**Background**

Hotel staff spend much of the night taking parcels and meals to rooms. We need an indoor delivery robot that rides the lift by itself, carries goods behind locked powered doors and opens them for the right guest at a touch screen. It is a mid-priced product, 2,000 a year.

**Goals**

- Carry 20 kg, half on each of two levels: a box of 250 x 250 x 270 mm on one, 230 x 250 x 200 mm on the other.
- Travel at 1.2 m/s and run 8 hours at an average of 60 W.
- Turn on the spot and open its doors in a 750 mm corridor. Opening doors reach at most 50 mm ahead of the robot.
- Climb 1:12 ramps, hold there without power, and cross 15 mm sills.
- Stop before a stair edge on polished floor (friction 0.3).
- Let staff push it away when its battery is dead, and change the battery with the robot standing.

**Constraints**

- At most 600 x 600 mm in plan, 1,100 mm high and 60 kg empty.
- A shut door takes a 150 N push, an open door 50 N at its free corner, and the top 200 N from a leaning hand.
- A 300 ml spill in the compartment stays off the electrics.
- The emergency stop fits the 22.3 mm panel hole of IEC 60947-5-1.
- The existing dock has two level contacts, 94 and 118 mm above the floor, plus on top. It gives 29.2 V, limited to 6 A.
- Dry indoor use on carpet, tile and lift thresholds, among the public.

## Design

**What the corridor, the ramp and the stair ask for**

I allow 52 kg for the robot, so 72 kg loaded, or 706 N. A 1:12 ramp pulls back with 706 x 0.083 = 59 N, and rolling at 2% adds 14 N. The stair edge sets the braking and the sensors' reach. The corridor sets the plan and the door motion.

**Decisions**

1. **Two drive wheels on the centre line, in a rounded plan.** The wheels stand 380 mm apart, midway along the base, so the robot turns about its own middle. The base is 494 x 510 mm over the bumpers. Its corner arcs reach hypot(125, 126) + 117 = 295 mm from the middle, a turning circle of 590 mm. A square box at the allowed 600 mm would need 849 mm and jam.

2. **Rockers keep the drive wheels loaded.** Six wheels on a rigid frame lose drive in a hollow. Drive wheels pressed down by springs alone get the same force at any payload: 45% of the loaded weight is 318 N, which is 62% of the empty weight and leaves the four castors only 192 N. So each side has a rocker with the drive wheel 65 mm ahead of its pin and the rear castor's contact 106 mm behind. The wheel takes 106/171 = 62% of the rocker's load, whatever the payload. I estimate 44 to 47% of the robot's weight on the drive wheels, to be checked on scales. The front castors are fixed to the deck, so a stop doesn't sink the nose. Two 3.5 N/mm springs, 98 mm either side of the pin, centre each rocker.

3. **Hub motors with spring brakes.** The ramp needs 73/2 x 0.07 = 2.6 N m a wheel; the motors give 5 N m, and 9 at peak. At 164 rpm the 140 mm tyres run at 1.2 m/s. Each motor has its own ball bearings, and its shaft is clamped by flats into an aluminium carrier. The brakes close when drive power goes and hold 2 x 5/0.07 = 143 N against 59 N. A red knob at the tail frees both through Bowden cables.

4. **100 mm castors for the sills.** To climb 15 mm from rest, a 100 mm wheel needs a push of 1.02 times its load, a 75 mm wheel 1.33 times.

5. **Look far enough ahead to stop.** With 44% of the weight braked at friction 0.3, deceleration is 0.44 x 0.3 x 9.81 = 1.3 m/s². From 1.2 m/s, with 0.1 s of delay, that takes 0.68 m. The front drop sensors sit 242.5 mm up and look 18° down, so their spots fall 0.77 m ahead of the front castors. They have narrow beams and look 8° outward, past the wheels' track. A lidar and two depth cameras share one slot under the doors.

6. **The battery low, the deck as backbone.** The 25.6 V, 20 Ah pack stands on a 4 mm steel base plate between two bent walls. A 4 mm steel deck above it carries castors, rockers, electronics and cabin. The cabin has aluminium floor and roof plates on four slotted uprights and stands on four posts, so it lifts off whole.

7. **Doors that move sideways as they open.** A plain hinge at the leaf's outer edge would swing a 185 mm leaf about 90 mm ahead of the bumper. Instead each leaf hangs on two arms 104 mm long and is steered by a guide link. It moves out and aside, turns about 28°, and stays within 30 mm of the bumper's front. With both doors open the robot is about 650 mm wide.

8. **A weak, self-holding door drive.** A leaf on the ramp, taken as 2 kg with its arms, needs 2 x 9.81 x 0.083 x 0.104 = 0.17 N m at the crank. A 10 rpm worm motor and 24:36 gears give 1.4 N m and open the door in 2.5 s. A clutch slips at about 2 N m, which is 19 N at the leaf pin. The 16 mm steel shaft runs in flanged 608 bearings. The leaf's skin and inner panel are bonded into a closed box, for stiffness in torsion.

9. **One bolt for both leaves.** A solenoid lifts a plate with two prongs. A photo sensor reports "locked" only when the plate is down. If a locked leaf is pulled with 150 N, its 8 x 3 mm prong bends over 4.5 mm: 675/12 = 56 MPa.

10. **Spills get their own way out.** The bay's floor slopes to a tray that keeps about 178 cm² x 6 mm = 107 ml. The rest runs over two standpipes into pipes that pass the electrics and end under the robot.

11. **The stop cuts motion, not thought.** The stop button's two contacts each feed one of two relays in series, which supply wheels and doors. The computers stay on.

**How the pieces are made at 2,000 a year**

- Covers, doors and liner: injection moulded in PC-ABS or ABS, with draft, ribs and hidden tabs. The volume pays for moulds.
- Plates, walls and brackets: laser-cut and bent steel, since large stamping dies would not pay. The cabin's plates are aluminium.
- Wheel carriers and door arms: sawn from their own aluminium profiles, then drilled or milled.
- Pins, hubs and journals: turned. Gears: hobbed, brass on steel.
- Bought: hub motors, castors, battery, driver, computer, sensors, door motors, solenoid, display, bumpers.

**Cables**

- Harnesses lie on the deck and pass it through grommets, with slack loops to the rockers.
- The trunk and the screen's USB lead climb the rear uprights.
- The bumpers meet sprung contact pins, so no lead hangs on a skirt.

**Assembly and service**

1. Join base plate, walls, battery and end walls.
2. Hang castors and rockers under the deck, then close the base with it.
3. Fit the lidar and the sensor brackets, lower the slot trim over them, then add drop sensors, cameras, computer, driver and boards.
4. Build the cabin aside with its doors, and bolt it to the posts.
5. Hang shells and top, then slide on the skirts and fix them with four side screws.
6. To change the battery, take off both skirts and unplug the pack at its rear end. Then take off the nose wall, front pin block and front stop, and slide the pack out forward.

**Check against the brief**

- Size: met, 494 x 510 x 990 mm. Mass: met by estimate, 52 kg.
- Payload: to be tested, for the shelf's sag under 10 kg. Boxes: met. The lower bay is 254 mm wide at its narrowest and 242 mm high, the upper 282 and 313 mm; both are over 270 mm deep.
- Speed: met forwards, 1.2 m/s. Running time: met by a new pack only, 512 Wh/60 W = 8.5 h. Once it has lost more than 6% of its capacity, the 8 hours are missed, so the pack must grow before release.
- Corridor: met, 590 mm turning and about 650 mm with doors open. Door reach ahead: met, under 30 mm.
- Ramp, climbing and holding: met by calculation. Even at friction 0.3 the drive wheels grip 0.44 x 706 x 0.3 = 93 N against 73 N.
- Sills: to be tested. Empty, the front castors need about 150 N and the drive wheels grip about 135 N at friction 0.6, so a sill needs a run-up. The navigation must therefore take sills at speed, back off for a new run-up if the front castors are stopped, and call staff if the robot is caught astride a sill, where it has no room to run up; the speed, the jolt to the goods and whether the robot tips forwards have to be tested.
- Stair edge: not shown yet forwards. About 0.7 m against 0.77 m is a thin margin on an estimated wheel load and delay, and leaves out the load that braking shifts to the front castors. This has to be worked out and tested; if it falls short, the front sensors must look further ahead. In reverse the castors swing round and the wheel's part of the rocker load falls to 46%, so reverse speed must be limited to 0.5 m/s in the wheel driver. With only a third of the weight braked, deceleration is 0.33 x 0.3 x 9.81 = 0.97 m/s², and the robot stops in about 0.18 m; the rear sensors' spots fall 0.74 m beyond the rear castors. This too is to be tested.
- Dead robot: met, by the knob. Battery change standing: met.
- Door loads: missed as it stands, shut and open. An empty robot standing free tips or slides before its shut door sees 150 N; the first trade-off says what has to be worked out. The strength of the leaves themselves is to be tested. I expect about 13 mm of give at the open corner. A push along the door's own path slips the clutch from about 19 N at the leaf pin, so the leaf gives way there. A clutch that held 50 N would press harder on fingers too, so I ask the buyer: may an open leaf yield, if it comes to no harm? Top load: to be tested.
- Spill: the path is there; its flow is to be tested. On a climb, though, a spill on the shelf runs back and down the liner's rear wall, over the open vents just below. They need a hood or another place.
- Stop button and dock: met, with a 22.3 mm hole and contacts at 94 and 118 mm.
- Carpet, lifts and the public: not shown. Drag on carpet and the run over a lift's gap have to be measured, and the link to the lift's controls worked out. The bumper stops the robot only from a creep, so a risk assessment must settle whether lidar and cameras protect people at speed.
- Price: not costed.

Trade-offs, the first not acceptable as it stands:

- The robot is tall on a short base. I estimate that a level push at the top tips it, when empty, from about 65 N forwards and 73 N backwards, and that about 33 N backwards already lifts the front castors. So an empty robot standing free tips or slides before its door sees the full 150 N. Stiffer springs would help little and cost grip at sills. The base must grow towards the allowed 600 mm in length, with castors and rocker pins further out and ballast low down within the 60 kg; how hard a push it then stands, and what turning room, wheel grip and margin at a stair edge this costs, has to be worked out and tested. Even at both limits, 150 N at 0.9 m, high on the door, can still tip it: 135 N m against 589 x (73 x 0.99/510 + 0.045) = 110 N m, and less after reversing, when the rear castors stand further in. The buyer has to say whether the robot may weigh more, or whether the 150 N is meant for the door alone. The model below has neither the longer base nor the ballast yet, and that holds up its release.
- Without power the doors open only after the top is unscrewed and the bolt lifted by hand.

design.py (build123d, millimetres) builds the pieces and their assembly, and ends with product, the parts list, where each made piece names the folder of its shop programs. Its other words: bodies: what moves as one, the first standing still; joins: how the copies of a body hold; joints: a tree, each at 0 in the pose drawn; stops: copies that meet at the end of a range; loops: pins that close a linkage; couples: gears, screws, belts and cables; rolls: how it runs on the floor; springs: their two ends; cables: drawn only; order: each copy with the way it comes from, and how far; show: about six seconds of the product at work; along: threaded on before the wire is fixed; carries: the load of its use; yearly: how many are made in a year; spec: the ratings, loads, sizes and flows of such a product; drives: what moves each axis; tools: tool points with their payload; harnesses: wires and cables with their ends, holds and runs, cut to length. Part 1 of 4:

FILE: design.py
"""Hotel delivery robot: a two-wheel base on sprung rockers, a cabin with two powered doors, and a touch screen on top."""

import functools
import math

from build123d import *


# ---------------------------------------------------------------- Skin
WALL = 3
DRAFT = 1
BASE = (240, -248, 248, 110)  # plans: half width, front, back, corner radius
WAIST = (237.5, -245.5, 245.5, 107.5)
CABIN = (218, -198, 208, 98)
END_CROWN, SIDE_CROWN = 12, 5
SKIRT_LOW, WAIST_Z, SKIRT_TOP = 28, 166, 252
SHOULDER = [(WAIST_Z, 0), (174, 0.03), (182, 0.11), (191, 0.24), (200, 0.39), (210, 0.55), (220, 0.7), (230, 0.82), (241, 0.92), (SKIRT_TOP, 1)]  # height, share of the way from waist to cabin
SLOT_LOW, SLOT_HALF, SLOT_END_R, SLOT_BACK = 226, 185, 30, -136
BUMPER_LOW, BUMPER_TOP, BUMPER_PROUD, BUMPER_LIP = 25, 36, 7, 1.5
BUMPER_SLOT = 14
TERMINAL_AT, TERMINAL, TERMINAL_PITCH = (42, 238), (18, 8, 8), 8  # the rear bumper's block of two contact pads, by the middle of its face
TONGUE_X, TONGUE_L, TONGUE_LAP = BASE[0] - 2 * WALL - 0.4, 22, 2.5  # the front skirt's tongue behind the rear skirt, at the rim's height
SKIRT_SCREWS_Z = (48, 148)
SHELL_LOW, SHELL_TOP = 253, 917
DOOR_PLAY = 1  # the leaves are so much shorter than the shells at each end
SEAM_ANGLE, SHELL_GAP, DOOR_GAP = 42, 1, 3  # the seams lie on the corners, at this angle from the x axis
CAP_LOW, CAP_TOP, CAP_EDGE_R = 918, 950, 28
SCREEN_AT, SCREEN_TILT = (0, -52, 972), 12
SURROUND = (235, 142, 36)  # width, depth, corner radius
SURROUND_T, POD_RIM, POD_FLARE = 2, 4, 20
GLASS, DISPLAY_FLANGE, DISPLAY_CASE = (174, 108), (202, 128), (188, 118, 16)
EYE_Z, EYE_D = 893, 24
EYE_THREAD = 8
STOP_AT, STOP_HOLE = (-135, 110), 22.3  # IEC 60947-5-1 panel hole
STOP_TRAVEL, STOP_DEEP, BUTTON_DEEP, LUG_L = 4, 28, 26, 6
BUTTONS_AT, BUTTON_HOLE = [(-152, 52), (110, 110)], 16.2
SPEAKER_AT, SPEAKER_PITCH, SPEAKER_Z = (10, 112), 42, 940
AERIAL_AT = (165, -20)
CAP_WELLS = [(-60, 140), (60, 140), (-165, -66), (165, -66)]  # under white plugs
SIDE_RIM, REAR_RIM, DOOR_RIM, TAB_W = 186, 163, 152, 30  # planes of the shells' rims and hidden tabs
SIDE_TAB, REAR_TAB, TAB_Z = 70, 100, (237, 926)
VENT_PITCH, VENT_W, VENTS_Z = 5, 2.5, (500, 790)

CABIN_Y = (CABIN[1] + CABIN[2]) / 2
CORNER_X = CABIN[0] - CABIN[3] - SIDE_CROWN
CORNER_Y = CABIN[2] - CABIN_Y - CABIN[3] - END_CROWN
SCREEN = Plane(Location(SCREEN_AT, (SCREEN_TILT, 0, 0)))
UP, DOWN, FRONT, REAR, LEFT, RIGHT = (0, 0, 1), (0, 0, -1), (0, -1, 0), (0, 1, 0), (-1, 0, 0), (1, 0, 0)
SIDES = (-1, 1)  # left and right, or front and rear

# ---------------------------------------------------------------- Chassis
PLATE_T, PLATE_BEND, SHEET_T, SHEET_BEND, EDGE_BREAK = 4, 5, 2, 2, 0.4
BASE_Z, DECK_Z, FLOOR_Z, ROOF_Z = 30, 182, 254, 862  # undersides of the four plates
BASE_TOP, DECK_TOP, FLOOR_TOP, ROOF_TOP = (z + PLATE_T for z in (BASE_Z, DECK_Z, FLOOR_Z, ROOF_Z))
DECK = (222, -228, 231, 92)
TRACK, TYRE_D, TYRE_W, AXLE_D, AXLE_FLATS = 380, 140, 46, 16, 14
AXLE_Z, RIM_D = TYRE_D / 2, 112
CLAMP_W, CLAMP_L, CLAMP_T, CLAMP_GAP, CLAMP_PITCH = 32, 52, 8, 0.5, 34
CLAMP_LOW = AXLE_Z - AXLE_FLATS / 2 - CLAMP_T
THREAD_DEPTH = 16  # of the blind M6 and M8 holes
CASTOR_X, CASTOR_Y, CASTOR_D, CASTOR_H, TRAIL = 138, (-151, 146), 100, 124, 25
CASTOR_PL, CASTOR_PW, CASTOR_PT, CASTOR_HX, CASTOR_HY, CASTOR_HOLE = 77, 67, 2.5, 61.5, 51.5, 8.2  # top plate and its bolt holes
CASTOR_W, CASTOR_HUB, CASTOR_AXLE, CASTOR_T, CASTOR_RACE, CASTOR_RH = 25, 32, 8, 2.5, 50, 9  # wheel, fork sheet and swivel race
CASTOR_PITCH, CASTOR_ROOM, CASTOR_SWAY = (CASTOR_HY, CASTOR_HX), 79, 10
# On each side a rocker carries the drive wheel and the rear castor. The front castors are fixed to the deck, so neither a push nor a stop lowers the nose.
# The pivot lies low and behind the axle: the drive wheels carry about 45% of the weight at any load, and keep their grip as they brake.
PIVOT_Y, PIVOT_Z, PIVOT_D, ROCK = 65, 90, 12, (-8.5, 6.5)  # the drive wheel rises 10 and sinks 7; on either stop the bumpers clear the floor
CARRIER_X, CARRIER_W, CARRIER_LOW, CARRIER_EYE, BUSH_SEAT = 127, 56, CLAMP_LOW + CLAMP_T + CLAMP_GAP, 14, 14
AXLE_END, AXLE_CHANNEL = CARRIER_X - CLAMP_W / 2, AXLE_Z + AXLE_FLATS / 2 - CARRIER_LOW
ROCKER_T, ROCKER_SEAT, ROCKER_PITCH = 8, 49, (36, 30)
CLEVIS_GAP, CLEVIS_L, CLEVIS_EYE, CLEVIS_BORE, CLEVIS_PITCH = CARRIER_W + 2.6, 60, 28, PIVOT_D + 0.03, (22, 46)
SPACER_W, SPACER_H = 50, 30  # the brake bends no deeper U, so a spacer lies between clevis and deck
CLEVIS_TOP, ROCKER_TOP = DECK_Z - SPACER_H, CASTOR_H + ROCKER_T
ROCKER_PIN = (PIVOT_D, CLEVIS_GAP + 2 * PLATE_T + 0.6, 9, 1.3)  # diameter, grip, and the grooves' diameter and width for DIN 6799 clips
ROCKER_BUFFER, BUMP_AT, DROOP_AT = (25, 40), (CASTOR_X, PIVOT_Y - 51), (120, PIVOT_Y + 73)
# A spring ahead of the pivot and one behind it centre each rocker: 3.5 N/mm and 64 N as fitted, and both still press at the stops
SPRING_D, SPRING_WIRE, SPRING_COILS, SPRING_FREE, SPRING_ARM = 24, 2.2, 6.5, 64, 98
SEAT_D, SEAT_T, SEAT_SPIGOT, SEAT_PEG = 26, 2, (19.2, 5), (6.3, 3)
SPRING_Z = (ROCKER_TOP + SEAT_T, DECK_Z - SEAT_T)
# A knob over the charging port frees both spring brakes with no power: its two Bowden cables pull the hub motors' release levers through the wheel carriers
RELEASE_Z, RELEASE_THREAD, RELEASE_TAIL, RELEASE_PULL, RELEASE_SLOT = 155, 10, 20, 5, (52, 24)
LEVER_X, LEVER_T, LEVER_Z, ADJUSTER = 165, 2, (53, 108), (4, 12)  # a lever's heel and eye; an adjuster's head and thread
BRACKET_WEB, BRACKET_TIPS, BRACKET_W = -46, (19, 37), 90  # from the castor's swivel axis
BRACKET_T, BRACKET_PITCH = 6, (20, 72)
FRAME_X, FRAME_FLANGE, FRAME_L, FRAME_SCREW_X, FRAME_PITCH = 63, 26, 140, 78, 58
END_Y, END_FLANGE, END_FOOT, END_W, END_SCREW, FOOT_SCREW = 227, 25, 44, 126, (45, 212), (28, 191)
BATTERY = (122.4, 244.4, 140)
BATTERY_SOCKET, PLUG_NOTCH = (0, BATTERY[1] / 2, 50), 36
STOP_W, STOP_H, STOP_ARCH, STOP_FOOT, STOP_SCREW, PAD_T = 96, 70, 36, 34, (33, 147), 3
STOP_FACE = BATTERY[1] / 2 + PAD_T - 1
SONAR_X, SONAR_Y, SONAR_Z, SONAR_TAIL = 45, 244, 155, 16
PORT, PORT_Z, PORT_FACE, PORT_WALL = (96, 84, 10), 90, 250, 2.5  # charging port: width, height, corner radius
PORT_SCREWS, PORT_FLANGE = (112, 56), (124, 70, 6)
CONTACT, CONTACTS_Z, STUD_PITCH = (78, 12, 2), (118, 94), 50
SWITCH_Z, SWITCH_WELL, SWITCH_FACE = 70, 27, PORT_FACE - 7  # the rocker lies sunk, 4 behind the contacts' faces
CABIN_POSTS, CABIN_POST_D = [(s * x, y) for x, y in ((160, -55), (143, 140)) for s in SIDES], 20  # their screws lie beside the liner, so the cabin lifts off whole
PIN_BLOCK, PIN_BLOCK_Y, PIN_BLOCK_PITCH = (30, 8, 9), 231.5, 22  # spring contacts for the bumpers
SKIRT_COLUMN, SKIRT_BOSS_X, SKIRT_BOSS_Y = (203, 88), 82, {-1: -214, 1: 218}
STAY_W, STAY_FOOT, STAY_SCREW_X, STAY_PITCH = 50, 196, 206, 30

# ---------------------------------------------------------------- Equipment on the deck
LIDAR_Y, LIDAR_D, LIDAR_PITCH = -174, 54, 50
# The depth cameras look out beside the lidar: the level one sees the floor from 0.4 m ahead of the bumper, the tilted one a table top from 0.55 m
CAMERA, CAMERA_X, CAMERA_FACE, CAMERA_Z, CAMERA_TILTS = (90, 25, 25), 88, -175, 240.5, (0, 8)
CAMERA_PITCH, CAMERA_FOOT_Y, CAMERA_PLUG, CAMERA_NOTCH = 45, -168, 36, (50, 132, -170)
# The drop sensors' spots lie outside the wheels' track, 0.77 m ahead of the castors; with 0.1 s of delay, the robot stops from 1.2 m/s in 0.55 m at friction 0.4 and 0.7 m at 0.3
DROP_AT, DROP_Z, DROP_DIP, DROP_TOE = {-1: (160, -156), 1: (130, 174)}, 242.5, 18, 8
DROP_WINDOW, DROP_WINDOW_AT = (22, 20, 5), (134, 233)  # in the rear skirt: clear of both lenses' fields
DROP, DROP_PITCH, DROP_BRACKET, DROP_FOOT_X = (22, 12, 14), 12, (24, 20), -4
TRIM_WALL, TRIM_WELL = 2.5, (60, -187)
COMPUTER_AT, COMPUTER = (0, -58), (110, 64, 38)
DRIVER_AT, DRIVER = (0, 30), (120, 66, 30)
CASE_LUG = 6  # from a case's wall to its screws
BOARD_T, BOARD_LIFT, BOARD_EDGE, BOARD_HOLE, BOARD_R = 1.6, 8, 4.5, 3.2, 3
POWER_AT, POWER_BOARD = (45, 119), (150, 88)
SENSOR_AT, SENSOR_BOARD = (-80, 130), (76, 60)
PLUG_Z = DECK_TOP + 16
PLUG_ROOM = {"USB-A": (13, 5.5, 12.5), "XT30": (10.8, 5.8, 6.5), "MR30": (12.3, 6, 6.5), "JST XH 2": (8, 6.3, 5.5), "JST XH 4": (13, 6.3, 5.5), "JST PH 2": (6.4, 5, 5), "JST PH 3": (8.4, 5, 5),
             "JST PH 9": (20.4, 5, 5), "USB-C": (9, 3.5, 7), "RJ45": (12, 11, 14), "JST GH 4": (6.8, 4.8, 3.5), "U.FL": (3.6, 3.6, 1)}
COMPUTER_SOCKETS = {name: (kind, (way[0] * COMPUTER[0] / 2, COMPUTER_AT[1] + y, PLUG_Z), way) for name, kind, way, y in (
    ("right camera", "USB-A", RIGHT, -19), ("service", "RJ45", RIGHT, 3), ("power", "JST XH 2", RIGHT, 22), ("left camera", "USB-A", LEFT, -19), ("screen", "USB-A", LEFT, 3), ("bus", "JST PH 3", LEFT, 22))}
COMPUTER_SOCKETS["lidar"] = ("USB-A", (42, COMPUTER_AT[1] - COMPUTER[1] / 2, PLUG_Z), FRONT)
DRIVER_SOCKETS = {name: (kind, (way[0] * DRIVER[0] / 2, DRIVER_AT[1] + y, PLUG_Z), way) for name, kind, way, y in (
    ("right phases", "MR30", RIGHT, -22), ("right encoder", "JST PH 9", RIGHT, -1), ("power", "XT30", RIGHT, 22), ("left phases", "MR30", LEFT, -22), ("left encoder", "JST PH 9", LEFT, -1), ("bus", "JST PH 3", LEFT, 22))}
DISPLAY_SOCKETS = {"left aerial": ("U.FL", -80), "feed": ("JST XH 4", -30), "speaker": ("JST PH 2", 30), "camera": ("JST GH 4", 55), "right aerial": ("U.FL", 80)}
DISPLAY_PLUG_Z, DISPLAY_LINK = -12, (-30, 40, -DISPLAY_CASE[2] - 1)
GROMMET_HOLE = 25
MOTOR_WAY, TAIL_WAY, TRUNK_WAY = (105, 20), (60, 183), (157, 100)

# ---------------------------------------------------------------- Cabin
UPRIGHT, UPRIGHT_X, UPRIGHT_Y = 20, 166, (-85, 135)
LINER_WALL, LINER_DRAFT, BAY_BACK, BAY_R, LEDGE_R = 3.5, 0.75, 180, 6, 1.5
MOUTH_R = 1.5 * LINER_WALL
BAY_MOUTH = UPRIGHT_Y[0] - UPRIGHT / 2 - LINER_WALL
BAY_HALF, LEDGE_W, BAY_LOW, LEDGE_Z, BAY_TOP = 145, 14, 278, 520, 855  # at the mouth
LINER_FLANGE, LINER_SCREWS_Z = 207, (300, 560, 820)
SHELF_H, SHELF_NOSE, SHELF_BACK = 14, -140, BAY_BACK - 1
EAR_X, EAR_W, EAR_H, EAR_SCREW_Z = 70, 24, 34, 26  # the shelf's ears, from the ledges
SPOUT_L, SPOUT_T = 9, 2
TRAY, TRAY_Y = (296, 70, 14), -135
# The tray keeps about 100 ml; more runs over two standpipes, and down two pipes that pass the electrics and end under the robot
OVERFLOW_D, OVERFLOW_BORE, OVERFLOW_Z = 15.5, 12.5, (-3, 8)
DRAIN_D, DRAIN_WALL, DRAIN_FOOT, DRAIN_MOUTH, DRAIN_RISE = 20, 1.5, (74, -83), (84, -114), FLOOR_TOP - 0.5 - BASE_TOP
DRAIN_L, DRAIN_LEAN = math.hypot(math.dist(DRAIN_FOOT, DRAIN_MOUTH), DRAIN_RISE), math.degrees(math.atan2(math.dist(DRAIN_FOOT, DRAIN_MOUTH), DRAIN_RISE))
MAT, MAT_Y, PAD, PAD_R = (220, 80, 10), 110, (STOP_W - 10, STOP_H - STOP_ARCH - 6, PAD_T), 8
FAN_PITCH, FAN_T = 32, 10
DOOR_AT, DOOR_BOARD = (0, 10), (150, 90)
LAMP_AT, LAMP_BOARD = (78, -146), (56, 24)
HEADER_FRONT, HEADER_INSET, HEADER_TOP, HEADER_LUGS = -170, 8, 912, [(x, -160) for x in (-138, -24, 24, 138)]
HEADER_DRAFT = 0.6
LEG_H = 60
LEG_TOP = ROOF_TOP + LEG_H

# ---------------------------------------------------------------- Doors (the right one's sizes)
CRANK, LEAF_PIN = (165, -120), (70, -163)
GUIDE_ROOT, GUIDE_TIP = (136, -112), (35, -145)
DOOR_SWING, DOOR_LIMIT = 100, 103
GUIDE_STOP, GUIDE_STOP_D = (169.3, -144.8), 14  # the guide link meets its rubber ring at the door's limit
PANEL_FACE, PANEL_WALL, PANEL_X, PANEL_Z = -176, 2.5, (3, 122), (261, 880)
BOND_GAP, BOND_RIB = 0.2, (1.3, 3)  # the panel is bonded to the skin all round and to its ribs, so the leaf is a closed box, stiff in torsion
BEARING_BORE, BEARING_D, BEARING_SEAT, BEARING_W, BEARING_LIP = 8, 22, 21.99, 7, 1.5  # F608
SHAFT_D, SHAFT_PLAY, SHAFT_FLOAT, COLLAR_D, COLLAR_T, CROSS_PIN = 16, 0.07, 1, 11.5, 20, 3
SHAFT_Z = (FLOOR_TOP + BEARING_LIP + COLLAR_T, ROOF_TOP + BEARING_LIP - BEARING_W - SHAFT_FLOAT - COLLAR_T)
JOURNAL_D, JOURNAL_L, JOURNAL_SHANK, JOURNAL_SEAT = 7.99, 44, 20, 8.02
JOURNAL_PROFILE = [(JOURNAL_D - 1, JOURNAL_L), (JOURNAL_D, JOURNAL_L - 0.5), (JOURNAL_D, COLLAR_T), (COLLAR_D, COLLAR_T)]
SHANK_PROFILE = [(JOURNAL_D - 1, -JOURNAL_SHANK), (JOURNAL_D, 0.5 - JOURNAL_SHANK), (JOURNAL_D, 0), (COLLAR_D, 0)]
ARM_H, ARM_T, ARM_BOW, ARM_HUB, ARM_EYE, LINK_EYE, LINK_SEAT = 100, 4, 17, 24, 14, 16, 8
ARM_L, ARM_SEAT_DEPTH = math.dist(CRANK, LEAF_PIN), 10
ARMS_Z, SHANK_PINS_Z = (400, 719), (SHAFT_Z[0] + JOURNAL_SHANK / 2, SHAFT_Z[1] - JOURNAL_SHANK / 2)
PIN_D, PIN_PLAY, GROOVE_D, GROOVE_W, PIN_END = 6, 0.05, 5, 0.9, 2  # grooves for DIN 6799 clips
FORK_PLAY, FORK_W, FORK_PITCH, FORK_BORE, GATE_RELIEF = 1.2, 44, (30, 82), 6.03, 9
FORK_GAP, FORKS_Z = ARM_H + 2 + FORK_PLAY, [z - FORK_PLAY / 2 for z in ARMS_Z]  # the leaf hangs on its upper ears
FORK_PIN = (PIN_D, FORK_GAP + 2 * SHEET_T + 0.6, GROOVE_D, GROOVE_W)
SEAL, SEAL_Y, SEAL_Z = (600, 6, 5), -191, 570  # it blinds the seam against light and dust, and stays 0.5 off the other leaf, so it puts no load on the bolt
BUFFER_AT = (24, 871.5)
LINK_W, LINK_T, GUIDE_D, GUIDE_BODY, GUIDE_JOURNAL, GUIDE_THREAD = 11, 4, 12, 13, 5.4, 7.5
LINK_Z = ROOF_Z - GUIDE_BODY - 1 - LINK_T
LINK_L = math.dist(GUIDE_ROOT, GUIDE_TIP)
GUIDE_X, GUIDE_W, GUIDE_EAR_Z, GUIDE_SCREW_Z = 60, 104, LINK_Z - 1 - GUIDE_BODY, 847
KEEPER_X, KEEPER_W, KEEPER_Z, KEEPER_PITCH, KEEPER_PLAY, KEEPER_TAIL = 27, 42, ROOF_Z - 3.5, 20, 1.5, 40
PANEL_SCREWS = [(x, z) for z in (280, 560) for x in (17, 105)]
MODULE, GEAR_TEETH, PINION_TEETH, GEAR_W, BACKLASH = 1, 36, 24, 6, 0.1
HUB_Z = ROOF_TOP + BEARING_LIP + 1
HUB_D, HUB_SHOULDER, HUB_JOURNAL, HUB_THREAD, HUB_H = 25, 11.5, 12, 20, 36  # the thread is M12 x 1
HUB_PROFILE = [(HUB_D - 1, 0), (HUB_D, 0.5), (HUB_D, HUB_SHOULDER), (HUB_JOURNAL, HUB_SHOULDER), (HUB_JOURNAL, HUB_H - 0.7), (HUB_JOURNAL - 1.4, HUB_H)]
HUB_PLAY, HUB_PIN_Z, MAGNET_Z, MAGNET_SEAT, MAGNET_DEPTH = 0.03, 7, 4.5, 6.1, 3.5
JOURNAL_PIN_Z = HUB_Z + HUB_PIN_Z - SHAFT_Z[1]
GEAR_Z = HUB_Z + HUB_SHOULDER + 1
DISC_Z, DISC_H = GEAR_Z + GEAR_W + 3, 1.2  # the disc spring is 1.6 high when free: 480 N, so the clutch slips at about 2 N m
PINION = (CRANK[0] - MODULE * (GEAR_TEETH + PINION_TEETH) / 2, CRANK[1])
PINION_HUB, PINION_H, PINION_SCREW_Z, MOTOR_SHAFT = 14, 12, 9, 6
MOTOR_Z, MOTOR_HOLES, MOTOR_OFFSET, MOTOR_TAIL, MOTOR_FOOT = 896, (18, 33), 8.5, 74, (-38, 28)
ARM_ANGLE = math.degrees(math.atan2(LEAF_PIN[1] - CRANK[1], LEAF_PIN[0] - CRANK[0]))
END_SWITCH_ANGLE, END_SWITCH_R, END_SWITCH_PITCH = ARM_ANGLE - 90, 22, 14
BOLT_Y, BOLT_W, BOLT_H, BOLT_T, BOLT_BITE, BOLT_LIFT, BOLT_PIN_Z = -146, 8, 11, 3, 5, 8, 872.5
BOLT_FLAG, BOLT_SENSOR_X, BOLT_SENSOR_PITCH = (88, BOLT_LIFT + 0.5), 40, 19  # the flag stays in the beam up to the end of the lift
SOLENOID_Z, SOLENOID, SOLENOID_PITCH = 897, (26, 20, 39), 20
BOLT_SPRING_Z = 881
LATCH_FOOT = (20, -120)

TAP_HOLE = {2.9: 2.3}  # pilot for a thread-forming screw
TAP_DRILL = {3: 2.5, 4: 3.3, 5: 4.2, 6: 5, 8: 6.8}
CLEAR = {3: 3.4, 4: 4.5, 5: 5.5, 6: 6.6, 8: 9}
INSERT_D = 5
CLINCH_HOLE = {3: 4.2, 4: 5.4, 5: 6.4}
RISE = (Align.CENTER, Align.CENTER, Align.MIN)
HANG = (Align.CENTER, Align.CENTER, Align.MAX)


def grid(centre, dx, dy):
    """The corners of a dx by dy pattern; two points if one pitch is 0."""
    return sorted({(centre[0] + i * dx / 2, centre[1] + j * dy / 2) for i in SIDES for j in SIDES})


def both(x, y):
    return [(-x, y), (x, y)]


def four(x, y):
    return grid((0, 0), 2 * x, 2 * y)


def board_holes(centre, size):
    across = size[1] - 2 * BOARD_EDGE if size != LAMP_BOARD else 0
    return grid(centre, size[0] - 2 * BOARD_EDGE, across) + grid(centre, 0, across) * (size[0] > 100)


def case_holes(centre, size):
    return grid(centre, size[0] - 2 * CASE_LUG, size[1] + 2 * CASE_LUG)


def aim(x, y, z, way):
    """A place whose z axis points along way."""
    return Plane((x, y, z), x_dir=(0, 1, 0) if way[0] else (1, 0, 0), z_dir=way).location


def facing_front(y):
    """The upright plane at y, on which x and z are drawn."""
    return Plane.XZ.offset(-y)


def lean(depth, angle=DRAFT):
    return depth * math.tan(math.radians(angle))


CASTORS = [p for y in CASTOR_Y for p in both(CASTOR_X, y)]
PIVOTS = both(CARRIER_X, PIVOT_Y)
CASTOR_SCREWS, BRACKET_SCREWS, CLEVIS_SCREWS, ROCKER_SCREWS, STAY_SCREWS = ([p for c in centres for p in grid(c, *pitch)] for centres, pitch in (
    (CASTORS, CASTOR_PITCH), (CASTORS[:2], BRACKET_PITCH), (PIVOTS, CLEVIS_PITCH), (both(CARRIER_X, ROCKER_SEAT), ROCKER_PITCH), (both(STAY_SCREW_X, TONGUE_L / 2), (0, STAY_PITCH))))
CLAMP_SCREWS = four(CARRIER_X, CLAMP_PITCH / 2)
BUMP_STOPS, DROOP_STOPS = both(*BUMP_AT), both(*DROOP_AT)
ROCKER_SPRINGS = [p for c in both(CASTOR_X, PIVOT_Y) for p in grid(c, 0, 2 * SPRING_ARM)]
PIN_BLOCK_SCREWS = [p for s in SIDES for p in grid((s * TERMINAL_AT[0], s * PIN_BLOCK_Y), PIN_BLOCK_PITCH, 0)]
FRAME_SCREWS = [(s * FRAME_SCREW_X, k * FRAME_PITCH) for s in SIDES for k in (-1, 0, 1)]
END_SCREWS, FOOT_SCREWS, STOP_SCREWS = (both(x, -y) + both(x, y) for x, y in (END_SCREW, FOOT_SCREW, STOP_SCREW))
BASE_THREADS = [(5, FOOT_SCREWS + STOP_SCREWS), (3, PIN_BLOCK_SCREWS)]
DROP_BRACKETS = [Pos(k * x, y) * Rot(Z=90 - 90 * s - s * k * DROP_TOE) for s, (x, y) in DROP_AT.items() for k in SIDES]  # the beam runs toward their +y
DROP_HANDS = [s * k for s in SIDES for k in SIDES]  # each bracket stands outboard of its sensor
DROP_SEAT = aim(0, 0, DROP_Z, RIGHT) * Rot(Z=-DROP_DIP)
DROP_FEET = [tuple((at * Pos(hand * DROP_FOOT_X, s * DROP_PITCH / 2)).position)[:2] for at, hand in zip(DROP_BRACKETS, DROP_HANDS) for s in SIDES]
STAYS = [Pos(Y=TONGUE_L / 2) * Rot(Z=turn) for turn in (180, 0)]
STAY_FACE = Pos(TONGUE_X, 0, SKIRT_LOW) * Rot(Y=-DRAFT)
STAY_HOLES = [STAY_FACE * aim(0, 0, z - SKIRT_LOW, RIGHT) for z in SKIRT_SCREWS_Z]
SKIRT_SCREWS = [stay * hole * Pos(Z=BASE[0] - TONGUE_X) for stay in STAYS for hole in STAY_HOLES]
SHELF_SCREWS = both(EAR_X, LEDGE_Z + EAR_SCREW_Z)
LIDAR_SCREWS = grid((0, LIDAR_Y), LIDAR_PITCH, LIDAR_PITCH)
CAMERA_FEET = [p for c in both(CAMERA_X, CAMERA_FOOT_Y) for p in grid(c, CAMERA_PITCH, 0)]
CAMERA_SEATS = [aim(0, CAMERA_FACE, CAMERA_Z, FRONT) * Rot(X=-tilt) * Pos(Z=-CAMERA[2]) for tilt in CAMERA_TILTS]
CASE_SCREWS = case_holes(COMPUTER_AT, COMPUTER) + case_holes(DRIVER_AT, DRIVER)
DECK_STANDOFFS = board_holes(POWER_AT, POWER_BOARD) + board_holes(SENSOR_AT, SENSOR_BOARD)
ROOF_STANDOFFS = board_holes(DOOR_AT, DOOR_BOARD) + [p for c in both(*LAMP_AT) for p in board_holes(c, LAMP_BOARD)]
DRAIN_WAY = [foot + (mouth - foot) * (DECK_Z + PLATE_T / 2 - BASE_TOP) / DRAIN_RISE for foot, mouth in zip(DRAIN_FOOT, DRAIN_MOUTH)]
DECK_WAYS = both(*MOTOR_WAY) + both(*TAIL_WAY) + both(*DRAIN_WAY)
UPRIGHTS = [p for y in UPRIGHT_Y for p in both(UPRIGHT_X, y)]
FORK_SCREWS = [p for z in FORKS_Z for p in grid((LEAF_PIN[0], z), *FORK_PITCH)]
KEEPER_SCREWS, GUIDE_SCREWS = (grid((x, GUIDE_SCREW_Z), KEEPER_PITCH, 0) for x in (KEEPER_X, 2 * GUIDE_X - KEEPER_X))
LEAF_SCREWS = PANEL_SCREWS + FORK_SCREWS + KEEPER_SCREWS + GUIDE_SCREWS
MOTOR_SEATS = both(PINION[0], PINION[1] + MOTOR_OFFSET)
MOTOR_FEET = [p for s, (x, y) in zip(SIDES, MOTOR_SEATS) for p in grid((x + s * MOTOR_FOOT[0], y), 0, MOTOR_FOOT[1])]
SOLENOID_SCREWS = grid((0, SOLENOID_Z + SOLENOID[2] / 2), 0, SOLENOID_PITCH)
LATCH_FEET = grid((0, LATCH_FOOT[1]), LATCH_FOOT[0], 0)
BOLT_SENSOR_SCREWS = grid((BOLT_SENSOR_X, BOLT_Y), 0, BOLT_SENSOR_PITCH)
END_SWITCHES = [Pos(s * CRANK[0], CRANK[1], ROOF_TOP) * Rot(Z=90 + s * (END_SWITCH_ANGLE + turn - 90)) * Pos(END_SWITCH_R, 0) for s in SIDES for turn in (0, DOOR_SWING)]
END_SWITCH_SCREWS = [tuple((at * Pos(0, s * END_SWITCH_PITCH / 2)).position)[:2] for at in END_SWITCHES for s in SIDES]
TABS = [(s * SIDE_RIM, CABIN_Y + k * SIDE_TAB, (s, 0, 0)) for s in SIDES for k in SIDES] + [(k * REAR_TAB, REAR_RIM, REAR) for k in SIDES]


# ================================================================ Bodies that the covers are cut from
def plan(shape, z=0.0, inset=0.0):
    """The rounded square with crowned sides: eight tangent arcs."""
    half, front, back, corner = shape
    cx, cy, r = half - corner - SIDE_CROWN, (back - front) / 2 - corner - END_CROWN, corner - inset
    first, last = 2 * math.atan(SIDE_CROWN / cy), math.pi / 2 - 2 * math.atan(END_CROWN / cx)
    arc = [(cx + r * math.cos(a), cy + r * math.sin(a)) for a in (first, (first + last) / 2, last)]
    rear = [(half - inset, 0), *arc, (0, cy + r + END_CROWN), *[(-x, y) for x, y in arc[::-1]]]
    points = [Vector(x, y + (front + back) / 2, z) for x, y in rear + [(-x, -y) for x, y in rear]]
    return Face(Wire([Edge.make_three_point_arc(points[k - 1], points[k], points[k + 1]) for k in range(0, 16, 2)]))


@functools.cache
def skirt_body(inset=0.0):
    """The base, whose shoulder flows into the cabin; with an inset, the room inside, open at both ends."""
    past = 1 if inset else 0
    rings = [plan([a + (b - a) * share for a, b in zip(WAIST, CABIN)], z + past if z == SKIRT_TOP else z - 0.4 * inset, inset) for z, share in SHOULDER]
    with BuildPart() as body:
        loft([plan(BASE, SKIRT_LOW - past, inset), rings[0]], ruled=True)
        loft(rings)
    return body.part


@functools.cache
def slot_body(grow=0.0):
    """The lidar slot, whose ends sweep up to the doors' corners."""
    with BuildPart() as body:
        with BuildSketch(facing_front(SLOT_BACK + 10)):
            with Locations((0, SLOT_LOW + 2 * SLOT_END_R)):
                RectangleRounded(2 * (SLOT_HALF + grow), 4 * SLOT_END_R + 2 * grow, SLOT_END_R + grow)
        extrude(amount=200)
        split(bisect_by=Plane((0, SLOT_BACK + grow, SLOT_LOW), z_dir=(0, -1, lean(1))))
        fillet(body.faces().sort_by(Axis.Y)[-1].edges(), TRIM_WALL / 2 + grow)
    return body.part


@functools.cache
def skirt_windows(end):
    """What passes through the front (-1) or rear (1) skirt: sonars, the charging port, the brake release and the rear drop sensors' beams."""
    with BuildPart() as windows:
        with BuildSketch(facing_front(end * END_Y)):
            with Locations(*both(SONAR_X, SONAR_Z)):
                Circle(11.5)
            if end > 0:
                with Locations((0, PORT_Z)):
                    RectangleRounded(PORT[0] + 1, PORT[1] + 1, PORT[2] + 0.5)
                with Locations((0, RELEASE_Z)):  # with room for a finger on each side of the knob
                    SlotOverall(*RELEASE_SLOT)
        extrude(amount=-end * 100)
        if end > 0:
            with BuildSketch(facing_front(DROP_AT[end][1])):
                with Locations(*both(*DROP_WINDOW_AT)):
                    RectangleRounded(*DROP_WINDOW)
            extrude(amount=-150)
    return windows.part


@functools.cache
def cabin_body(way, rim, inset=0.0):
    """The cabin beyond a shell's rim plane, its top and bottom drafted along way."""
    short = DOOR_PLAY if way == FRONT else inset
    low, top, reach = SHELL_LOW + short, SHELL_TOP - short, 80
    with BuildPart() as body:
        with BuildSketch(Plane((0, 0, 0), x_dir=way, z_dir=Vector(way).cross(Vector(UP)))):
            Polygon((rim - inset, low), (rim + reach, low + lean(reach)), (rim + reach, top - lean(reach)), (rim - inset, top), align=None)
        extrude(amount=250, both=True)
        extrude(plan(CABIN, 0, inset), amount=CAP_TOP, dir=UP, mode=Mode.INTERSECT)
    return body.part


def shell_room(way, rim):
    """The hollow of a shell, rounded where the flanges meet the wall."""
    room = cabin_body(way, rim, WALL)
    return room.fillet(WALL / 2, room.edges().filter_by(GeomType.ELLIPSE))


def seam(corner_x, corner_y, gap):
    """Two points on a corner's seam, inside and outside the wall; gap moves it toward the front or rear face."""
    c, s = math.cos(math.radians(SEAM_ANGLE)), math.sin(math.radians(SEAM_ANGLE))
    return [(corner_x * (CORNER_X + r * c - gap * s), CABIN_Y + corner_y * (CORNER_Y + r * s + gap * c)) for r in (60, 200)]


@functools.cache
def cap_body(inset=0.0):
    """The top with the screen's pod; with an inset, the room inside."""
    low, rim = CAP_LOW - (1 if inset else 0), POD_RIM - 0.7 * inset
    with BuildPart() as body:
        loft([plan(CABIN, low, inset), plan(CABIN, CAP_TOP - inset, inset + 1)], ruled=True)
        fillet(body.edges().group_by(Axis.Z)[-1], CAP_EDGE_R - inset)
        with BuildPart(mode=Mode.PRIVATE) as pod:
            with BuildSketch(SCREEN.offset(-inset)):
                RectangleRounded(SURROUND[0] + 2 * rim, SURROUND[1] + 2 * rim, SURROUND[2] + rim)
            extrude(amount=-50, taper=-POD_FLARE)
            if inset:
                fillet(pod.faces().sort_by(Axis(SCREEN.location))[-1].edges(), inset / 2)
            split(bisect_by=Plane.XY.offset(CAP_TOP - 2 * WALL))
        add(pod.part)
        deck = body.faces().filter_by(Plane.XY).sort_by(Axis.Z)[-1]
        fillet(deck.inner_wires()[0].edges(), 4 + inset)
    return body.part


def vent():
    """Seven upright slots that fill a hexagon."""
    with BuildSketch() as slots:
        for k in range(-3, 4):
            with Locations((k * VENT_PITCH, 0)):
                SlotOverall(36 - 6 * abs(k), VENT_W, rotation=90)
    return slots.sketch


def boss(at, d, length, draft=DRAFT):
    """A drafted boss whose free end, d across, lies at the place; it grows along the place's z."""
    return Solid.make_cone(d / 2, d / 2 + lean(length, draft), length).moved(at)


def tongue_block(start, end, low=BUMPER_TOP + 2):
    """All that lies outside the stays' faces between two values of y."""
    with BuildPart() as block:
        with Locations(Pos(Y=start) * STAY_FACE * Pos(Z=low - SKIRT_LOW)):
            Box(20, end - start, SKIRT_TOP, align=Align.MIN)
        mirror(about=Plane.YZ)
    return block.part


def skirt_pins():
    """The cores of the screw holes at the seam, on the left and on the right."""
    return [Part() + [aim(s * (TONGUE_X - 4), at.position.Y, at.position.Z, (s, 0, 0)) * Solid.make_cylinder(2.4, 60) for at in SKIRT_SCREWS[:2]] for s in SIDES]


def column_bores(end):
    return [boss(Pos(x, y, DECK_TOP + 12.5), 5.2, SKIRT_TOP - DECK_TOP, 0.6) for x, y in both(SKIRT_COLUMN[0], end * SKIRT_COLUMN[1])]


def trim_bores():
    return [boss(Pos(x, y, DECK_TOP + SHEET_T), 7, SLOT_LOW - DECK_TOP) for x, y in both(*TRIM_WELL)]


def camera_notches():
    """The depth cameras' brackets rise through the slot trim here."""
    inner, outer, front = CAMERA_NOTCH
    with BuildPart() as notches:
        with BuildSketch(Plane.XY.offset(SLOT_LOW - WALL)):
            with Locations(*both((inner + outer) / 2, front)):
                RectangleRounded(outer - inner, 80, 3, align=(Align.CENTER, Align.MIN))
        extrude(amount=SKIRT_TOP - SLOT_LOW + WALL, taper=-3)
    return notches.part


def cap_bores():
    return [boss(Pos(x, y, LEG_TOP + SHEET_T), 11.25, LEG_H) for x, y in CAP_WELLS]


# ================================================================ Covers
def skirt(end):
    with BuildPart() as half:
        add(skirt_body())
        add(skirt_body(WALL), mode=Mode.SUBTRACT)
        columns, bosses = both(SKIRT_COLUMN[0], end * SKIRT_COLUMN[1]), both(SKIRT_BOSS_X, SKIRT_BOSS_Y[end])
        with BuildPart(mode=Mode.PRIVATE) as feet:  # they stand on the deck
            for x, y in columns + bosses:
                add(boss(Pos(x, y, DECK_TOP), 9.5, SKIRT_TOP - DECK_TOP, 0.6))
            with BuildSketch(Plane.XY.offset(SKIRT_TOP)):
                with Locations(*both(SKIRT_COLUMN[0] + 20, end * SKIRT_COLUMN[1])):
                    Rectangle(32, 2.4)
            extrude(amount=-50, taper=0.6)
            add(column_bores(end), mode=Mode.SUBTRACT)
            for places, depth in ((columns, 10), (bosses, 60)):
                add([boss(Pos(x, y, DECK_TOP), 5, depth, -0.6) for x, y in places], mode=Mode.SUBTRACT)
            add(skirt_body(WALL / 2), mode=Mode.INTERSECT)
        add(feet.part)
        split(bisect_by=Plane((0, end * SHELL_GAP / 4, 0), z_dir=(0, end, 0)))
        add(skirt_windows(end), mode=Mode.SUBTRACT)
        if end < 0:
            root = -SHELL_GAP / 4
            with BuildPart():  # a tongue on each side backs the seam
                with Locations(Pos(Y=root - 2 * TONGUE_LAP) * STAY_FACE * Pos(Z=BUMPER_TOP + 2 - SKIRT_LOW)):
                    Box(WALL + 0.2, 2 * TONGUE_LAP + TONGUE_L, WAIST_Z - BUMPER_TOP - 8, align=Align.MIN)
                mirror(about=Plane.YZ)
                add(tongue_block(root - 2 * TONGUE_LAP, root) & skirt_body(WALL / 2))
                split(bisect_by=Plane((0, root - TONGUE_LAP, SKIRT_LOW), z_dir=(0, 1, lean(1, 0.6))))
            add(slot_body(), mode=Mode.SUBTRACT)
        add(skirt_pins(), mode=Mode.SUBTRACT)
    return half.part


def make_front_skirt():
    return skirt(-1)


def make_rear_skirt():
    return skirt(1)


def make_slot_trim():
    wells = [Pos(x, y, DECK_TOP) for x, y in both(*TRIM_WELL)]
    with BuildPart() as trim:
        add(slot_body(TRIM_WALL))
        for at in wells:  # screw wells
            add(boss(at, 11, SLOT_LOW - DECK_TOP))
        add(slot_body(), mode=Mode.SUBTRACT)
        split(bisect_by=Plane.XY.offset(SKIRT_TOP), keep=Keep.BOTTOM)
        add(skirt_body(WALL + 0.6), mode=Mode.INTERSECT)
        add(trim_bores(), mode=Mode.SUBTRACT)
        with Locations(*wells):
            Cylinder(CLEAR[3] / 2, 10, mode=Mode.SUBTRACT)
        with Locations((0, LIDAR_Y, SLOT_LOW)):
            Cylinder(LIDAR_D / 2 + 0.5, 10, mode=Mode.SUBTRACT)
        add(camera_notches(), mode=Mode.SUBTRACT)
        with BuildSketch(Plane.XY.offset(SLOT_LOW - WALL)):  # the drop sensors' brackets and leads rise through these holes
            with Locations(*[at * Pos(3 * hand, 0) for at, hand in zip(DROP_BRACKETS[:2], DROP_HANDS)]):
                RectangleRounded(DROP[2], DROP_BRACKET[0] + 2, 1)
        extrude(amount=10, taper=-3, mode=Mode.SUBTRACT)
    return trim.part


def shell(way, rim, crown, outline, tabs, vents=()):
    """A cabin shell: a shallow tray with ribs, and tabs that the cap and the skirt cover."""
    inward = Plane(Vector(way) * rim, x_dir=Vector(UP).cross(Vector(way)), z_dir=way)
    with BuildPart() as cover:
        add(cabin_body(way, rim))
        add(shell_room(way, rim), mode=Mode.SUBTRACT)
        with BuildSketch():
            Polygon(*outline, align=None)
        extrude(amount=CAP_TOP, dir=UP, mode=Mode.INTERSECT)
        with BuildPart(mode=Mode.PRIVATE) as ribs:
            with BuildSketch(inward.offset(crown - rim - WALL - 5)):
                with Locations((0, (SHELL_LOW + SHELL_TOP) / 2)), GridLocations(0, 150, 1, 3):
                    Rectangle(400, 1.4)
            extrude(amount=10, taper=-DRAFT)
            add(cabin_body(way, rim, WALL / 2), mode=Mode.INTERSECT)
        add(ribs.part)
        with BuildSketch(inward):
            for z, root in zip(TAB_Z, (SHELL_LOW + WALL / 2, SHELL_TOP - WALL / 2)):
                tip = z + math.copysign(8, z - root)
                with Locations(*[(u, (root + tip) / 2) for u in tabs]):
                    Rectangle(TAB_W, abs(tip - root))
                with Locations(*[(u, z) for u in tabs]):
                    Circle(2.5, mode=Mode.SUBTRACT)
        extrude(amount=WALL)
        fillet([cover.edges().sort_by_distance(inward.from_local_coords((u, z, WALL)))[0] for u in tabs for z in (SHELL_LOW, SHELL_TOP)], WALL / 2)
        for z in vents:
            extrude(inward * Pos(0, z) * vent(), amount=100, mode=Mode.SUBTRACT)
    return cover.part


def make_side_shell():
    outline = seam(1, -1, -SHELL_GAP / 2) + seam(1, 1, -SHELL_GAP / 2)[::-1]
    return shell(RIGHT, SIDE_RIM, CABIN[0], outline, [CABIN_Y + s * SIDE_TAB for s in SIDES])


def make_rear_shell():
    outline = seam(1, 1, SHELL_GAP / 2) + seam(-1, 1, SHELL_GAP / 2)[::-1]
    return shell(REAR, REAR_RIM, CABIN[2], outline, [s * REAR_TAB for s in SIDES], VENTS_Z)


def door_skin(side):
    inner, outer = seam(1, -1, DOOR_GAP - SHELL_GAP / 2)
    with BuildPart() as skin:
        add(cabin_body(FRONT, DOOR_RIM))
        extrude(plan(CABIN, 0, WALL), amount=CAP_TOP, dir=UP, mode=Mode.SUBTRACT)
        with BuildSketch():
            Polygon((DOOR_GAP / 2, inner[1]), (DOOR_GAP / 2, outer[1]), outer, inner, align=None)
        extrude(amount=CAP_TOP, dir=UP, mode=Mode.INTERSECT)
        seats = [aim(x, PANEL_FACE - PANEL_WALL, z, FRONT) for x, z in LEAF_SCREWS]
        with BuildPart(mode=Mode.PRIVATE) as bosses:
            add(bond_ribs())
            for at in seats:
                add(boss(at, 6, 25))
                add(boss(at, TAP_HOLE[2.9], 25, -0.6), mode=Mode.SUBTRACT)
            extrude(plan(CABIN, 0, WALL / 2), amount=CAP_TOP, dir=UP, mode=Mode.INTERSECT)
        add(bosses.part)
        with Locations(aim(0, PANEL_FACE, EYE_Z, FRONT)):
            Cylinder(EYE_D / 2 + 2, 40, align=RISE, mode=Mode.SUBTRACT)
        if side < 0:
            mirror(about=Plane.YZ, mode=Mode.REPLACE)
    return skin.part


def make_left_door_skin():
    return door_skin(-1)


def make_right_door_skin():
    return door_skin(1)


def make_top_cap():
    speaker_seats = [Pos(x, y, SPEAKER_Z) for x, y in grid(SPEAKER_AT, SPEAKER_PITCH, SPEAKER_PITCH)]
    with BuildPart() as cap:
        add(cap_body())
        add(cap_body(WALL), mode=Mode.SUBTRACT)
        with BuildSketch(SCREEN.offset(-1)):  # seat for the display's flange
            RectangleRounded(DISPLAY_FLANGE[0] + 0.6, DISPLAY_FLANGE[1] + 0.6, 12)
        extrude(amount=2, taper=-POD_FLARE, mode=Mode.SUBTRACT)
        with BuildSketch(SCREEN.offset(-2)):
            RectangleRounded(DISPLAY_CASE[0] + 2, DISPLAY_CASE[1] + 2, 6)
        extrude(amount=3, dir=UP, both=True, mode=Mode.SUBTRACT)
        for x, y in CAP_WELLS:
            add(boss(Pos(x, y, LEG_TOP), 15, LEG_H) & cap_body(WALL / 2))
        add(cap_bores(), mode=Mode.SUBTRACT)
        for at in speaker_seats:
            add(boss(at, 6, CAP_TOP - SPEAKER_Z - 1))
        with Locations(*speaker_seats):
            Cylinder(TAP_HOLE[2.9] / 2, CAP_TOP - WALL - SPEAKER_Z + 0.5, align=RISE, mode=Mode.SUBTRACT)
        with BuildSketch(Plane.XY.offset(CAP_LOW)):
            with Locations(STOP_AT):
                Circle(STOP_HOLE / 2)
            with Locations(*BUTTONS_AT):
                Circle(BUTTON_HOLE / 2)
            with Locations(*CAP_WELLS):
                Circle(CLEAR[4] / 2)
            for ring in (1, 2, 3):  # speaker holes behind the pod
                with Locations(SPEAKER_AT), PolarLocations(6.5 * ring, 6 * ring):
                    Circle(1.5)
        extrude(amount=CAP_TOP - CAP_LOW + 1, mode=Mode.SUBTRACT)
    return cap.part


def make_screen_surround():
    with BuildPart() as surround:
        with BuildSketch():
            RectangleRounded(*SURROUND)
            RectangleRounded(GLASS[0] + 0.6, GLASS[1] + 0.6, 3, mode=Mode.SUBTRACT)
        extrude(amount=SURROUND_T)
    return surround.part


def make_bumper():
    """A rubber sensing edge, whose channel grips the skirt's rim. Its chamber trips after 1.5 mm and closes after 4: the stop from a creep."""
    with BuildPart() as edge:
        extrude(plan(BASE, BUMPER_LOW, -BUMPER_PROUD), amount=BUMPER_TOP - BUMPER_LOW, dir=UP)
        fillet(edge.edges().group_by(Axis.Z)[0], 3)
        fillet(edge.edges().group_by(Axis.Z)[-1], 1.5)
        extrude(plan(BASE, 0, WALL + BUMPER_LIP), amount=BUMPER_TOP, dir=UP, mode=Mode.SUBTRACT)
        chamber = plan(BASE, BUMPER_LOW + 2.5, BUMPER_LIP - BUMPER_PROUD) - plan(BASE, BUMPER_LOW + 2.5, -BUMPER_LIP)
        extrude(chamber, amount=BUMPER_TOP - BUMPER_LOW - 4, dir=UP, mode=Mode.SUBTRACT)
        extrude(plan(BASE, SKIRT_LOW, -0.1) - plan(BASE, SKIRT_LOW, WALL + 0.2), amount=10, dir=UP, mode=Mode.SUBTRACT)
        with BuildSketch(Plane.XY.offset(BUMPER_LOW)):  # a slot, punched in the channel's floor at fitting, takes the stub of the skirt's gate
            with Locations((0, BASE[1] + WALL / 2)):
                SlotOverall(BUMPER_SLOT, WALL)
        extrude(amount=SKIRT_LOW - BUMPER_LOW, mode=Mode.SUBTRACT)
        split(bisect_by=Plane((0, -SHELL_GAP / 2, 0), z_dir=FRONT))
    return edge.part


# ================================================================ Chassis
def folded(points, t=SHEET_T, r=SHEET_BEND):
    """The section of a bent sheet: one face runs through the points, the metal lies to its left."""
    line = [Vector(p) for p in points]
    ways = [(b - a).normalized() for a, b in zip(line, line[1:])]
    lefts = [Vector(), *(Vector(UP).cross(w) * t for w in ways), Vector()]
    back = [p + (a + b) / (1 + a.dot(b) / t ** 2) for p, a, b in zip(line, lefts, lefts[1:])]
    section = Face(Wire.make_polygon(line + back[::-1]))
    for k in range(1, len(line) - 1):
        inner, outer = (back[k], line[k]) if ways[k - 1].cross(ways[k]).Z > 0 else (line[k], back[k])
        for corner, radius in ((inner, r), (outer, r + t)):
            section = section.fillet_2d(radius, [section.vertices().sort_by_distance(corner)[0]])
    return section


def holes(*groups):
    """A sketch of round holes, from pairs of a diameter and its places."""
    with BuildSketch() as pattern:
        for d, places in groups:
            with Locations(*places):
                Circle(d / 2)
    return pattern.sketch

def base_blank():
    """The battery's floor. It clears the castors' swing, and its ends back the bumper."""
    with BuildPart() as plate:
        with BuildSketch() as outline:
            Rectangle(END_W, 2 * BASE[2])
            Rectangle(2 * (FRAME_X + FRAME_FLANGE), 2 * CASTOR_Y[1])
            add(plan(BASE, 0, WALL + BUMPER_LIP + 0.5), mode=Mode.INTERSECT)
            add(holes((2 * CASTOR_ROOM, CASTORS[:2])), mode=Mode.SUBTRACT)
            with Locations(*CASTORS[2:]):
                SlotCenterToCenter(2 * CASTOR_SWAY, 2 * CASTOR_ROOM, rotation=90, mode=Mode.SUBTRACT)
            fillet([v for v in outline.vertices() if abs(v.X) > END_W / 2 - 1], 6)
            add(holes((CLEAR[5], FRAME_SCREWS), *BASE_THREADS, (DRAIN_D - 2 * DRAIN_WALL, both(*DRAIN_FOOT))), mode=Mode.SUBTRACT)
        extrude(amount=PLATE_T)
    return plate.part


def open_edges(face):
    """The cuts of the base plate that no screw covers: its outline and the two drain holes."""
    return face.wires().sort_by(SortBy.LENGTH, reverse=True)[:3]


def make_base_plate():
    with BuildPart() as plate:
        add(base_blank())
        chamfer([edge for face in plate.faces().filter_by(Plane.XY) for wire in open_edges(face) for edge in wire.edges()], EDGE_BREAK)
        for d, places in BASE_THREADS:  # the taps come out on the underside
            with Locations(*[aim(x, y, 0, DOWN) for x, y in places]):
                CounterSinkHole(d / 2, d / 2 + EDGE_BREAK, PLATE_T, 90)
    return plate.part


def make_frame_wall():
    tip = FRAME_X + FRAME_FLANGE
    with BuildPart() as wall:
        extrude(Plane.XZ * folded([(tip, DECK_Z), (FRAME_X, DECK_Z), (FRAME_X, BASE_TOP), (tip, BASE_TOP)]), amount=FRAME_L / 2, both=True)
        extrude(holes((CLINCH_HOLE[5], FRAME_SCREWS)), amount=DECK_Z, mode=Mode.SUBTRACT)
    return wall.part


def end_wall(port):
    """All its screws go in from above: with the nose wall, its pin block and the front stop off, the battery slides out of the standing robot."""
    with BuildPart() as wall:
        extrude(Plane.YZ * folded([(END_Y - END_FOOT, BASE_TOP), (END_Y, BASE_TOP), (END_Y, DECK_Z), (END_Y - END_FLANGE, DECK_Z)]), amount=END_W / 2, both=True)
        extrude(Plane.XY.offset(DECK_Z) * holes((CLINCH_HOLE[5], END_SCREWS)), amount=-SHEET_T, mode=Mode.SUBTRACT)
        extrude(Plane.XY.offset(BASE_TOP) * holes((CLEAR[5], FOOT_SCREWS)), amount=SHEET_T, mode=Mode.SUBTRACT)
        with BuildSketch(facing_front(END_Y)):
            with Locations(*both(SONAR_X, SONAR_Z)):
                Circle(9.25)
            if port:
                with Locations((0, PORT_Z)):
                    RectangleRounded(PORT[0] - 10, PORT[1] - 6, PORT[2])
                add(holes((CLINCH_HOLE[3], grid((0, PORT_Z), *PORT_SCREWS)), (RELEASE_THREAD + 0.5, [(0, RELEASE_Z)])))
        extrude(amount=SHEET_T, mode=Mode.SUBTRACT)
    return wall.part


def make_nose_wall():
    return end_wall(port=False)


def make_tail_wall():
    return end_wall(port=True)


def make_battery_stop():
    with BuildPart() as stop:
        extrude(Plane.YZ * folded([(STOP_FACE, BASE_TOP + STOP_H), (STOP_FACE, BASE_TOP), (STOP_FACE + STOP_FOOT, BASE_TOP)], PLATE_T, PLATE_BEND), amount=STOP_W / 2, both=True)
        fillet(stop.edges().filter_by(Axis.Y).group_by(Axis.Z)[-1], 8)
        with BuildSketch(facing_front(STOP_FACE)):  # an arch for the battery's plug
            with Locations((0, BASE_TOP)):
                RectangleRounded(PLUG_NOTCH, 2 * STOP_ARCH, 6)
        extrude(amount=-STOP_FOOT, mode=Mode.SUBTRACT)
        extrude(holes((CLEAR[5], STOP_SCREWS)), amount=DECK_Z, mode=Mode.SUBTRACT)
    return stop.part


def make_battery_pad():
    with BuildPart() as pad:
        with BuildSketch():
            RectangleRounded(*PAD[:2], PAD_R)
        extrude(amount=PAD_T)
    return pad.part


def make_foam_mat():
    with BuildPart() as mat:
        with BuildSketch():
            RectangleRounded(*MAT[:2], PAD_R)
        extrude(amount=MAT[2])
    return mat.part


def make_deck():
    with BuildPart() as deck:
        extrude(plan(DECK), amount=PLATE_T, dir=UP)
        extrude(holes((CLEAR[8], CABIN_POSTS), (CLEAR[6], BRACKET_SCREWS + CLEVIS_SCREWS + STAY_SCREWS + BUMP_STOPS + DROOP_STOPS + ROCKER_SPRINGS), (CLEAR[5], FRAME_SCREWS + END_SCREWS), (GROMMET_HOLE, DECK_WAYS),
                      (CLINCH_HOLE[3], DECK_STANDOFFS), (3, LIDAR_SCREWS + CAMERA_FEET + DROP_FEET + CASE_SCREWS + both(*TRIM_WELL))), amount=PLATE_T, mode=Mode.SUBTRACT)
    return deck.part


def make_castor_bracket():
    with BuildPart() as bracket:
        extrude(Plane.XZ * folded([(BRACKET_TIPS[0], DECK_Z), (BRACKET_WEB, DECK_Z), (BRACKET_WEB, CASTOR_H), (BRACKET_TIPS[1], CASTOR_H)], BRACKET_T, BRACKET_T), amount=BRACKET_W / 2, both=True)
        fillet(bracket.edges().filter_by(Axis.Z).filter_by_position(Axis.X, 0, BRACKET_W), 8)
        extrude(Plane.XY.offset(CASTOR_H) * holes((CLEAR[8], grid((0, 0), *CASTOR_PITCH))), amount=BRACKET_T, mode=Mode.SUBTRACT)
        extrude(Plane.XY.offset(DECK_Z) * holes((6, grid((0, 0), *BRACKET_PITCH))), amount=-BRACKET_T, mode=Mode.SUBTRACT)
    return bracket.part


def pillar(d, length, thread):
    """A round bar with a tapped hole in each end."""
    with BuildPart() as bar:
        Cylinder(d / 2, length, align=RISE)
        chamfer(bar.edges().filter_by(GeomType.CIRCLE), 0.8)
        with Locations(aim(0, 0, 0, UP), aim(0, 0, length, DOWN)):
            Cylinder(thread / 2, THREAD_DEPTH, align=RISE, mode=Mode.SUBTRACT)
            Cylinder(TAP_DRILL[thread] / 2, THREAD_DEPTH + 4, align=RISE, mode=Mode.SUBTRACT)
    return bar.part


def make_cabin_post():
    return pillar(CABIN_POST_D, FLOOR_Z - DECK_TOP, 8)


def carrier_section():
    """Seen from the side, with the robot's y and z."""
    sole, back = CLAMP_L / 2 + 3, PIVOT_Y + CARRIER_EYE
    with BuildSketch() as section:
        Polygon((-sole, CARRIER_LOW), (sole, CARRIER_LOW), (PIVOT_Y + 5, PIVOT_Z - CARRIER_EYE), (back, PIVOT_Z - 4), (back, CASTOR_H), (-CARRIER_EYE, CASTOR_H), (-sole, AXLE_Z + 22), align=None)
        fillet(section.vertices(), 4)
    return section.sketch


def make_wheel_carrier():
    """The rocker's body: it turns on two bushes, and the hub motor's axle lies by its flats in the channel underneath."""
    with BuildPart() as carrier:
        extrude(carrier_section(), amount=CARRIER_W / 2, both=True)
        with Locations((PIVOT_Y, PIVOT_Z)):
            Cylinder(BUSH_SEAT / 2, CARRIER_W, mode=Mode.SUBTRACT)
        chamfer(carrier.edges(Select.LAST).filter_by(GeomType.CIRCLE), 0.5)
        with Locations(*[aim(0, LEVER_Z[1], s * CARRIER_W / 2, (0, 0, -s)) for s in SIDES]):  # the release cable's way, tapped for its adjuster on either side
            Cylinder(TAP_DRILL[6] / 2, CARRIER_W / 2, align=RISE, mode=Mode.SUBTRACT)
            Cylinder(3, THREAD_DEPTH, align=RISE, mode=Mode.SUBTRACT)
        with Locations((0, CARRIER_LOW)):
            Box(AXLE_D + 0.1, 2 * AXLE_CHANNEL, CARRIER_W, mode=Mode.SUBTRACT)
        with Locations(*[aim(y, CARRIER_LOW, 0, REAR) for y, _ in both(CLAMP_PITCH / 2, 0)], *[aim(y, CASTOR_H, x, FRONT) for x, y in grid((0, ROCKER_SEAT), *ROCKER_PITCH)]):
            Cylinder(3, THREAD_DEPTH, align=RISE, mode=Mode.SUBTRACT)
            Cylinder(TAP_DRILL[6] / 2, THREAD_DEPTH + 4, align=RISE, mode=Mode.SUBTRACT)
    return carrier.part


def make_rocker_arm():
    """Reaches from the front spring over the wheel carrier to the rear castor; turned over, it serves the left side."""
    castor = (CASTOR_X - CARRIER_X, CASTOR_Y[1])
    with BuildPart() as arm:
        with BuildSketch() as outline:
            Polygon(*both(CARRIER_W / 2, PIVOT_Y - SPRING_ARM - SEAT_D / 2), *both(CARRIER_W / 2, castor[1])[::-1], align=None)
            with Locations(castor):
                Rectangle(CARRIER_W + 2 * castor[0], CASTOR_PL + 6)
            fillet(outline.vertices(), 6)
            add(holes((CLEAR[8], grid(castor, *CASTOR_PITCH)), (CLEAR[6], grid((0, ROCKER_SEAT), *ROCKER_PITCH) + grid((castor[0], PIVOT_Y), 0, 2 * SPRING_ARM))), mode=Mode.SUBTRACT)
        extrude(amount=ROCKER_T / 2, both=True)
    return arm.part


def make_rocker_spring():
    return ring(SPRING_D, SPRING_D - 2 * SPRING_WIRE, SPRING_Z[1] - SPRING_Z[0])


def make_spring_seat():
    """Its spigot centres a spring's end, and its peg stands in a hole of the rocker arm or the deck."""
    (d, high), (peg, deep) = SEAT_SPIGOT, SEAT_PEG
    with BuildPart() as seat:
        Cylinder(SEAT_D / 2, SEAT_T, align=RISE)
        add(boss(aim(0, 0, SEAT_T + high, DOWN), d, high))
        add(boss(Pos(Z=SEAT_T), d - 2 * SEAT_T, high), mode=Mode.SUBTRACT)
        Cylinder(peg / 2, deep, align=HANG)
        Cylinder(peg / 4, deep, align=HANG, mode=Mode.SUBTRACT)
    return seat.part
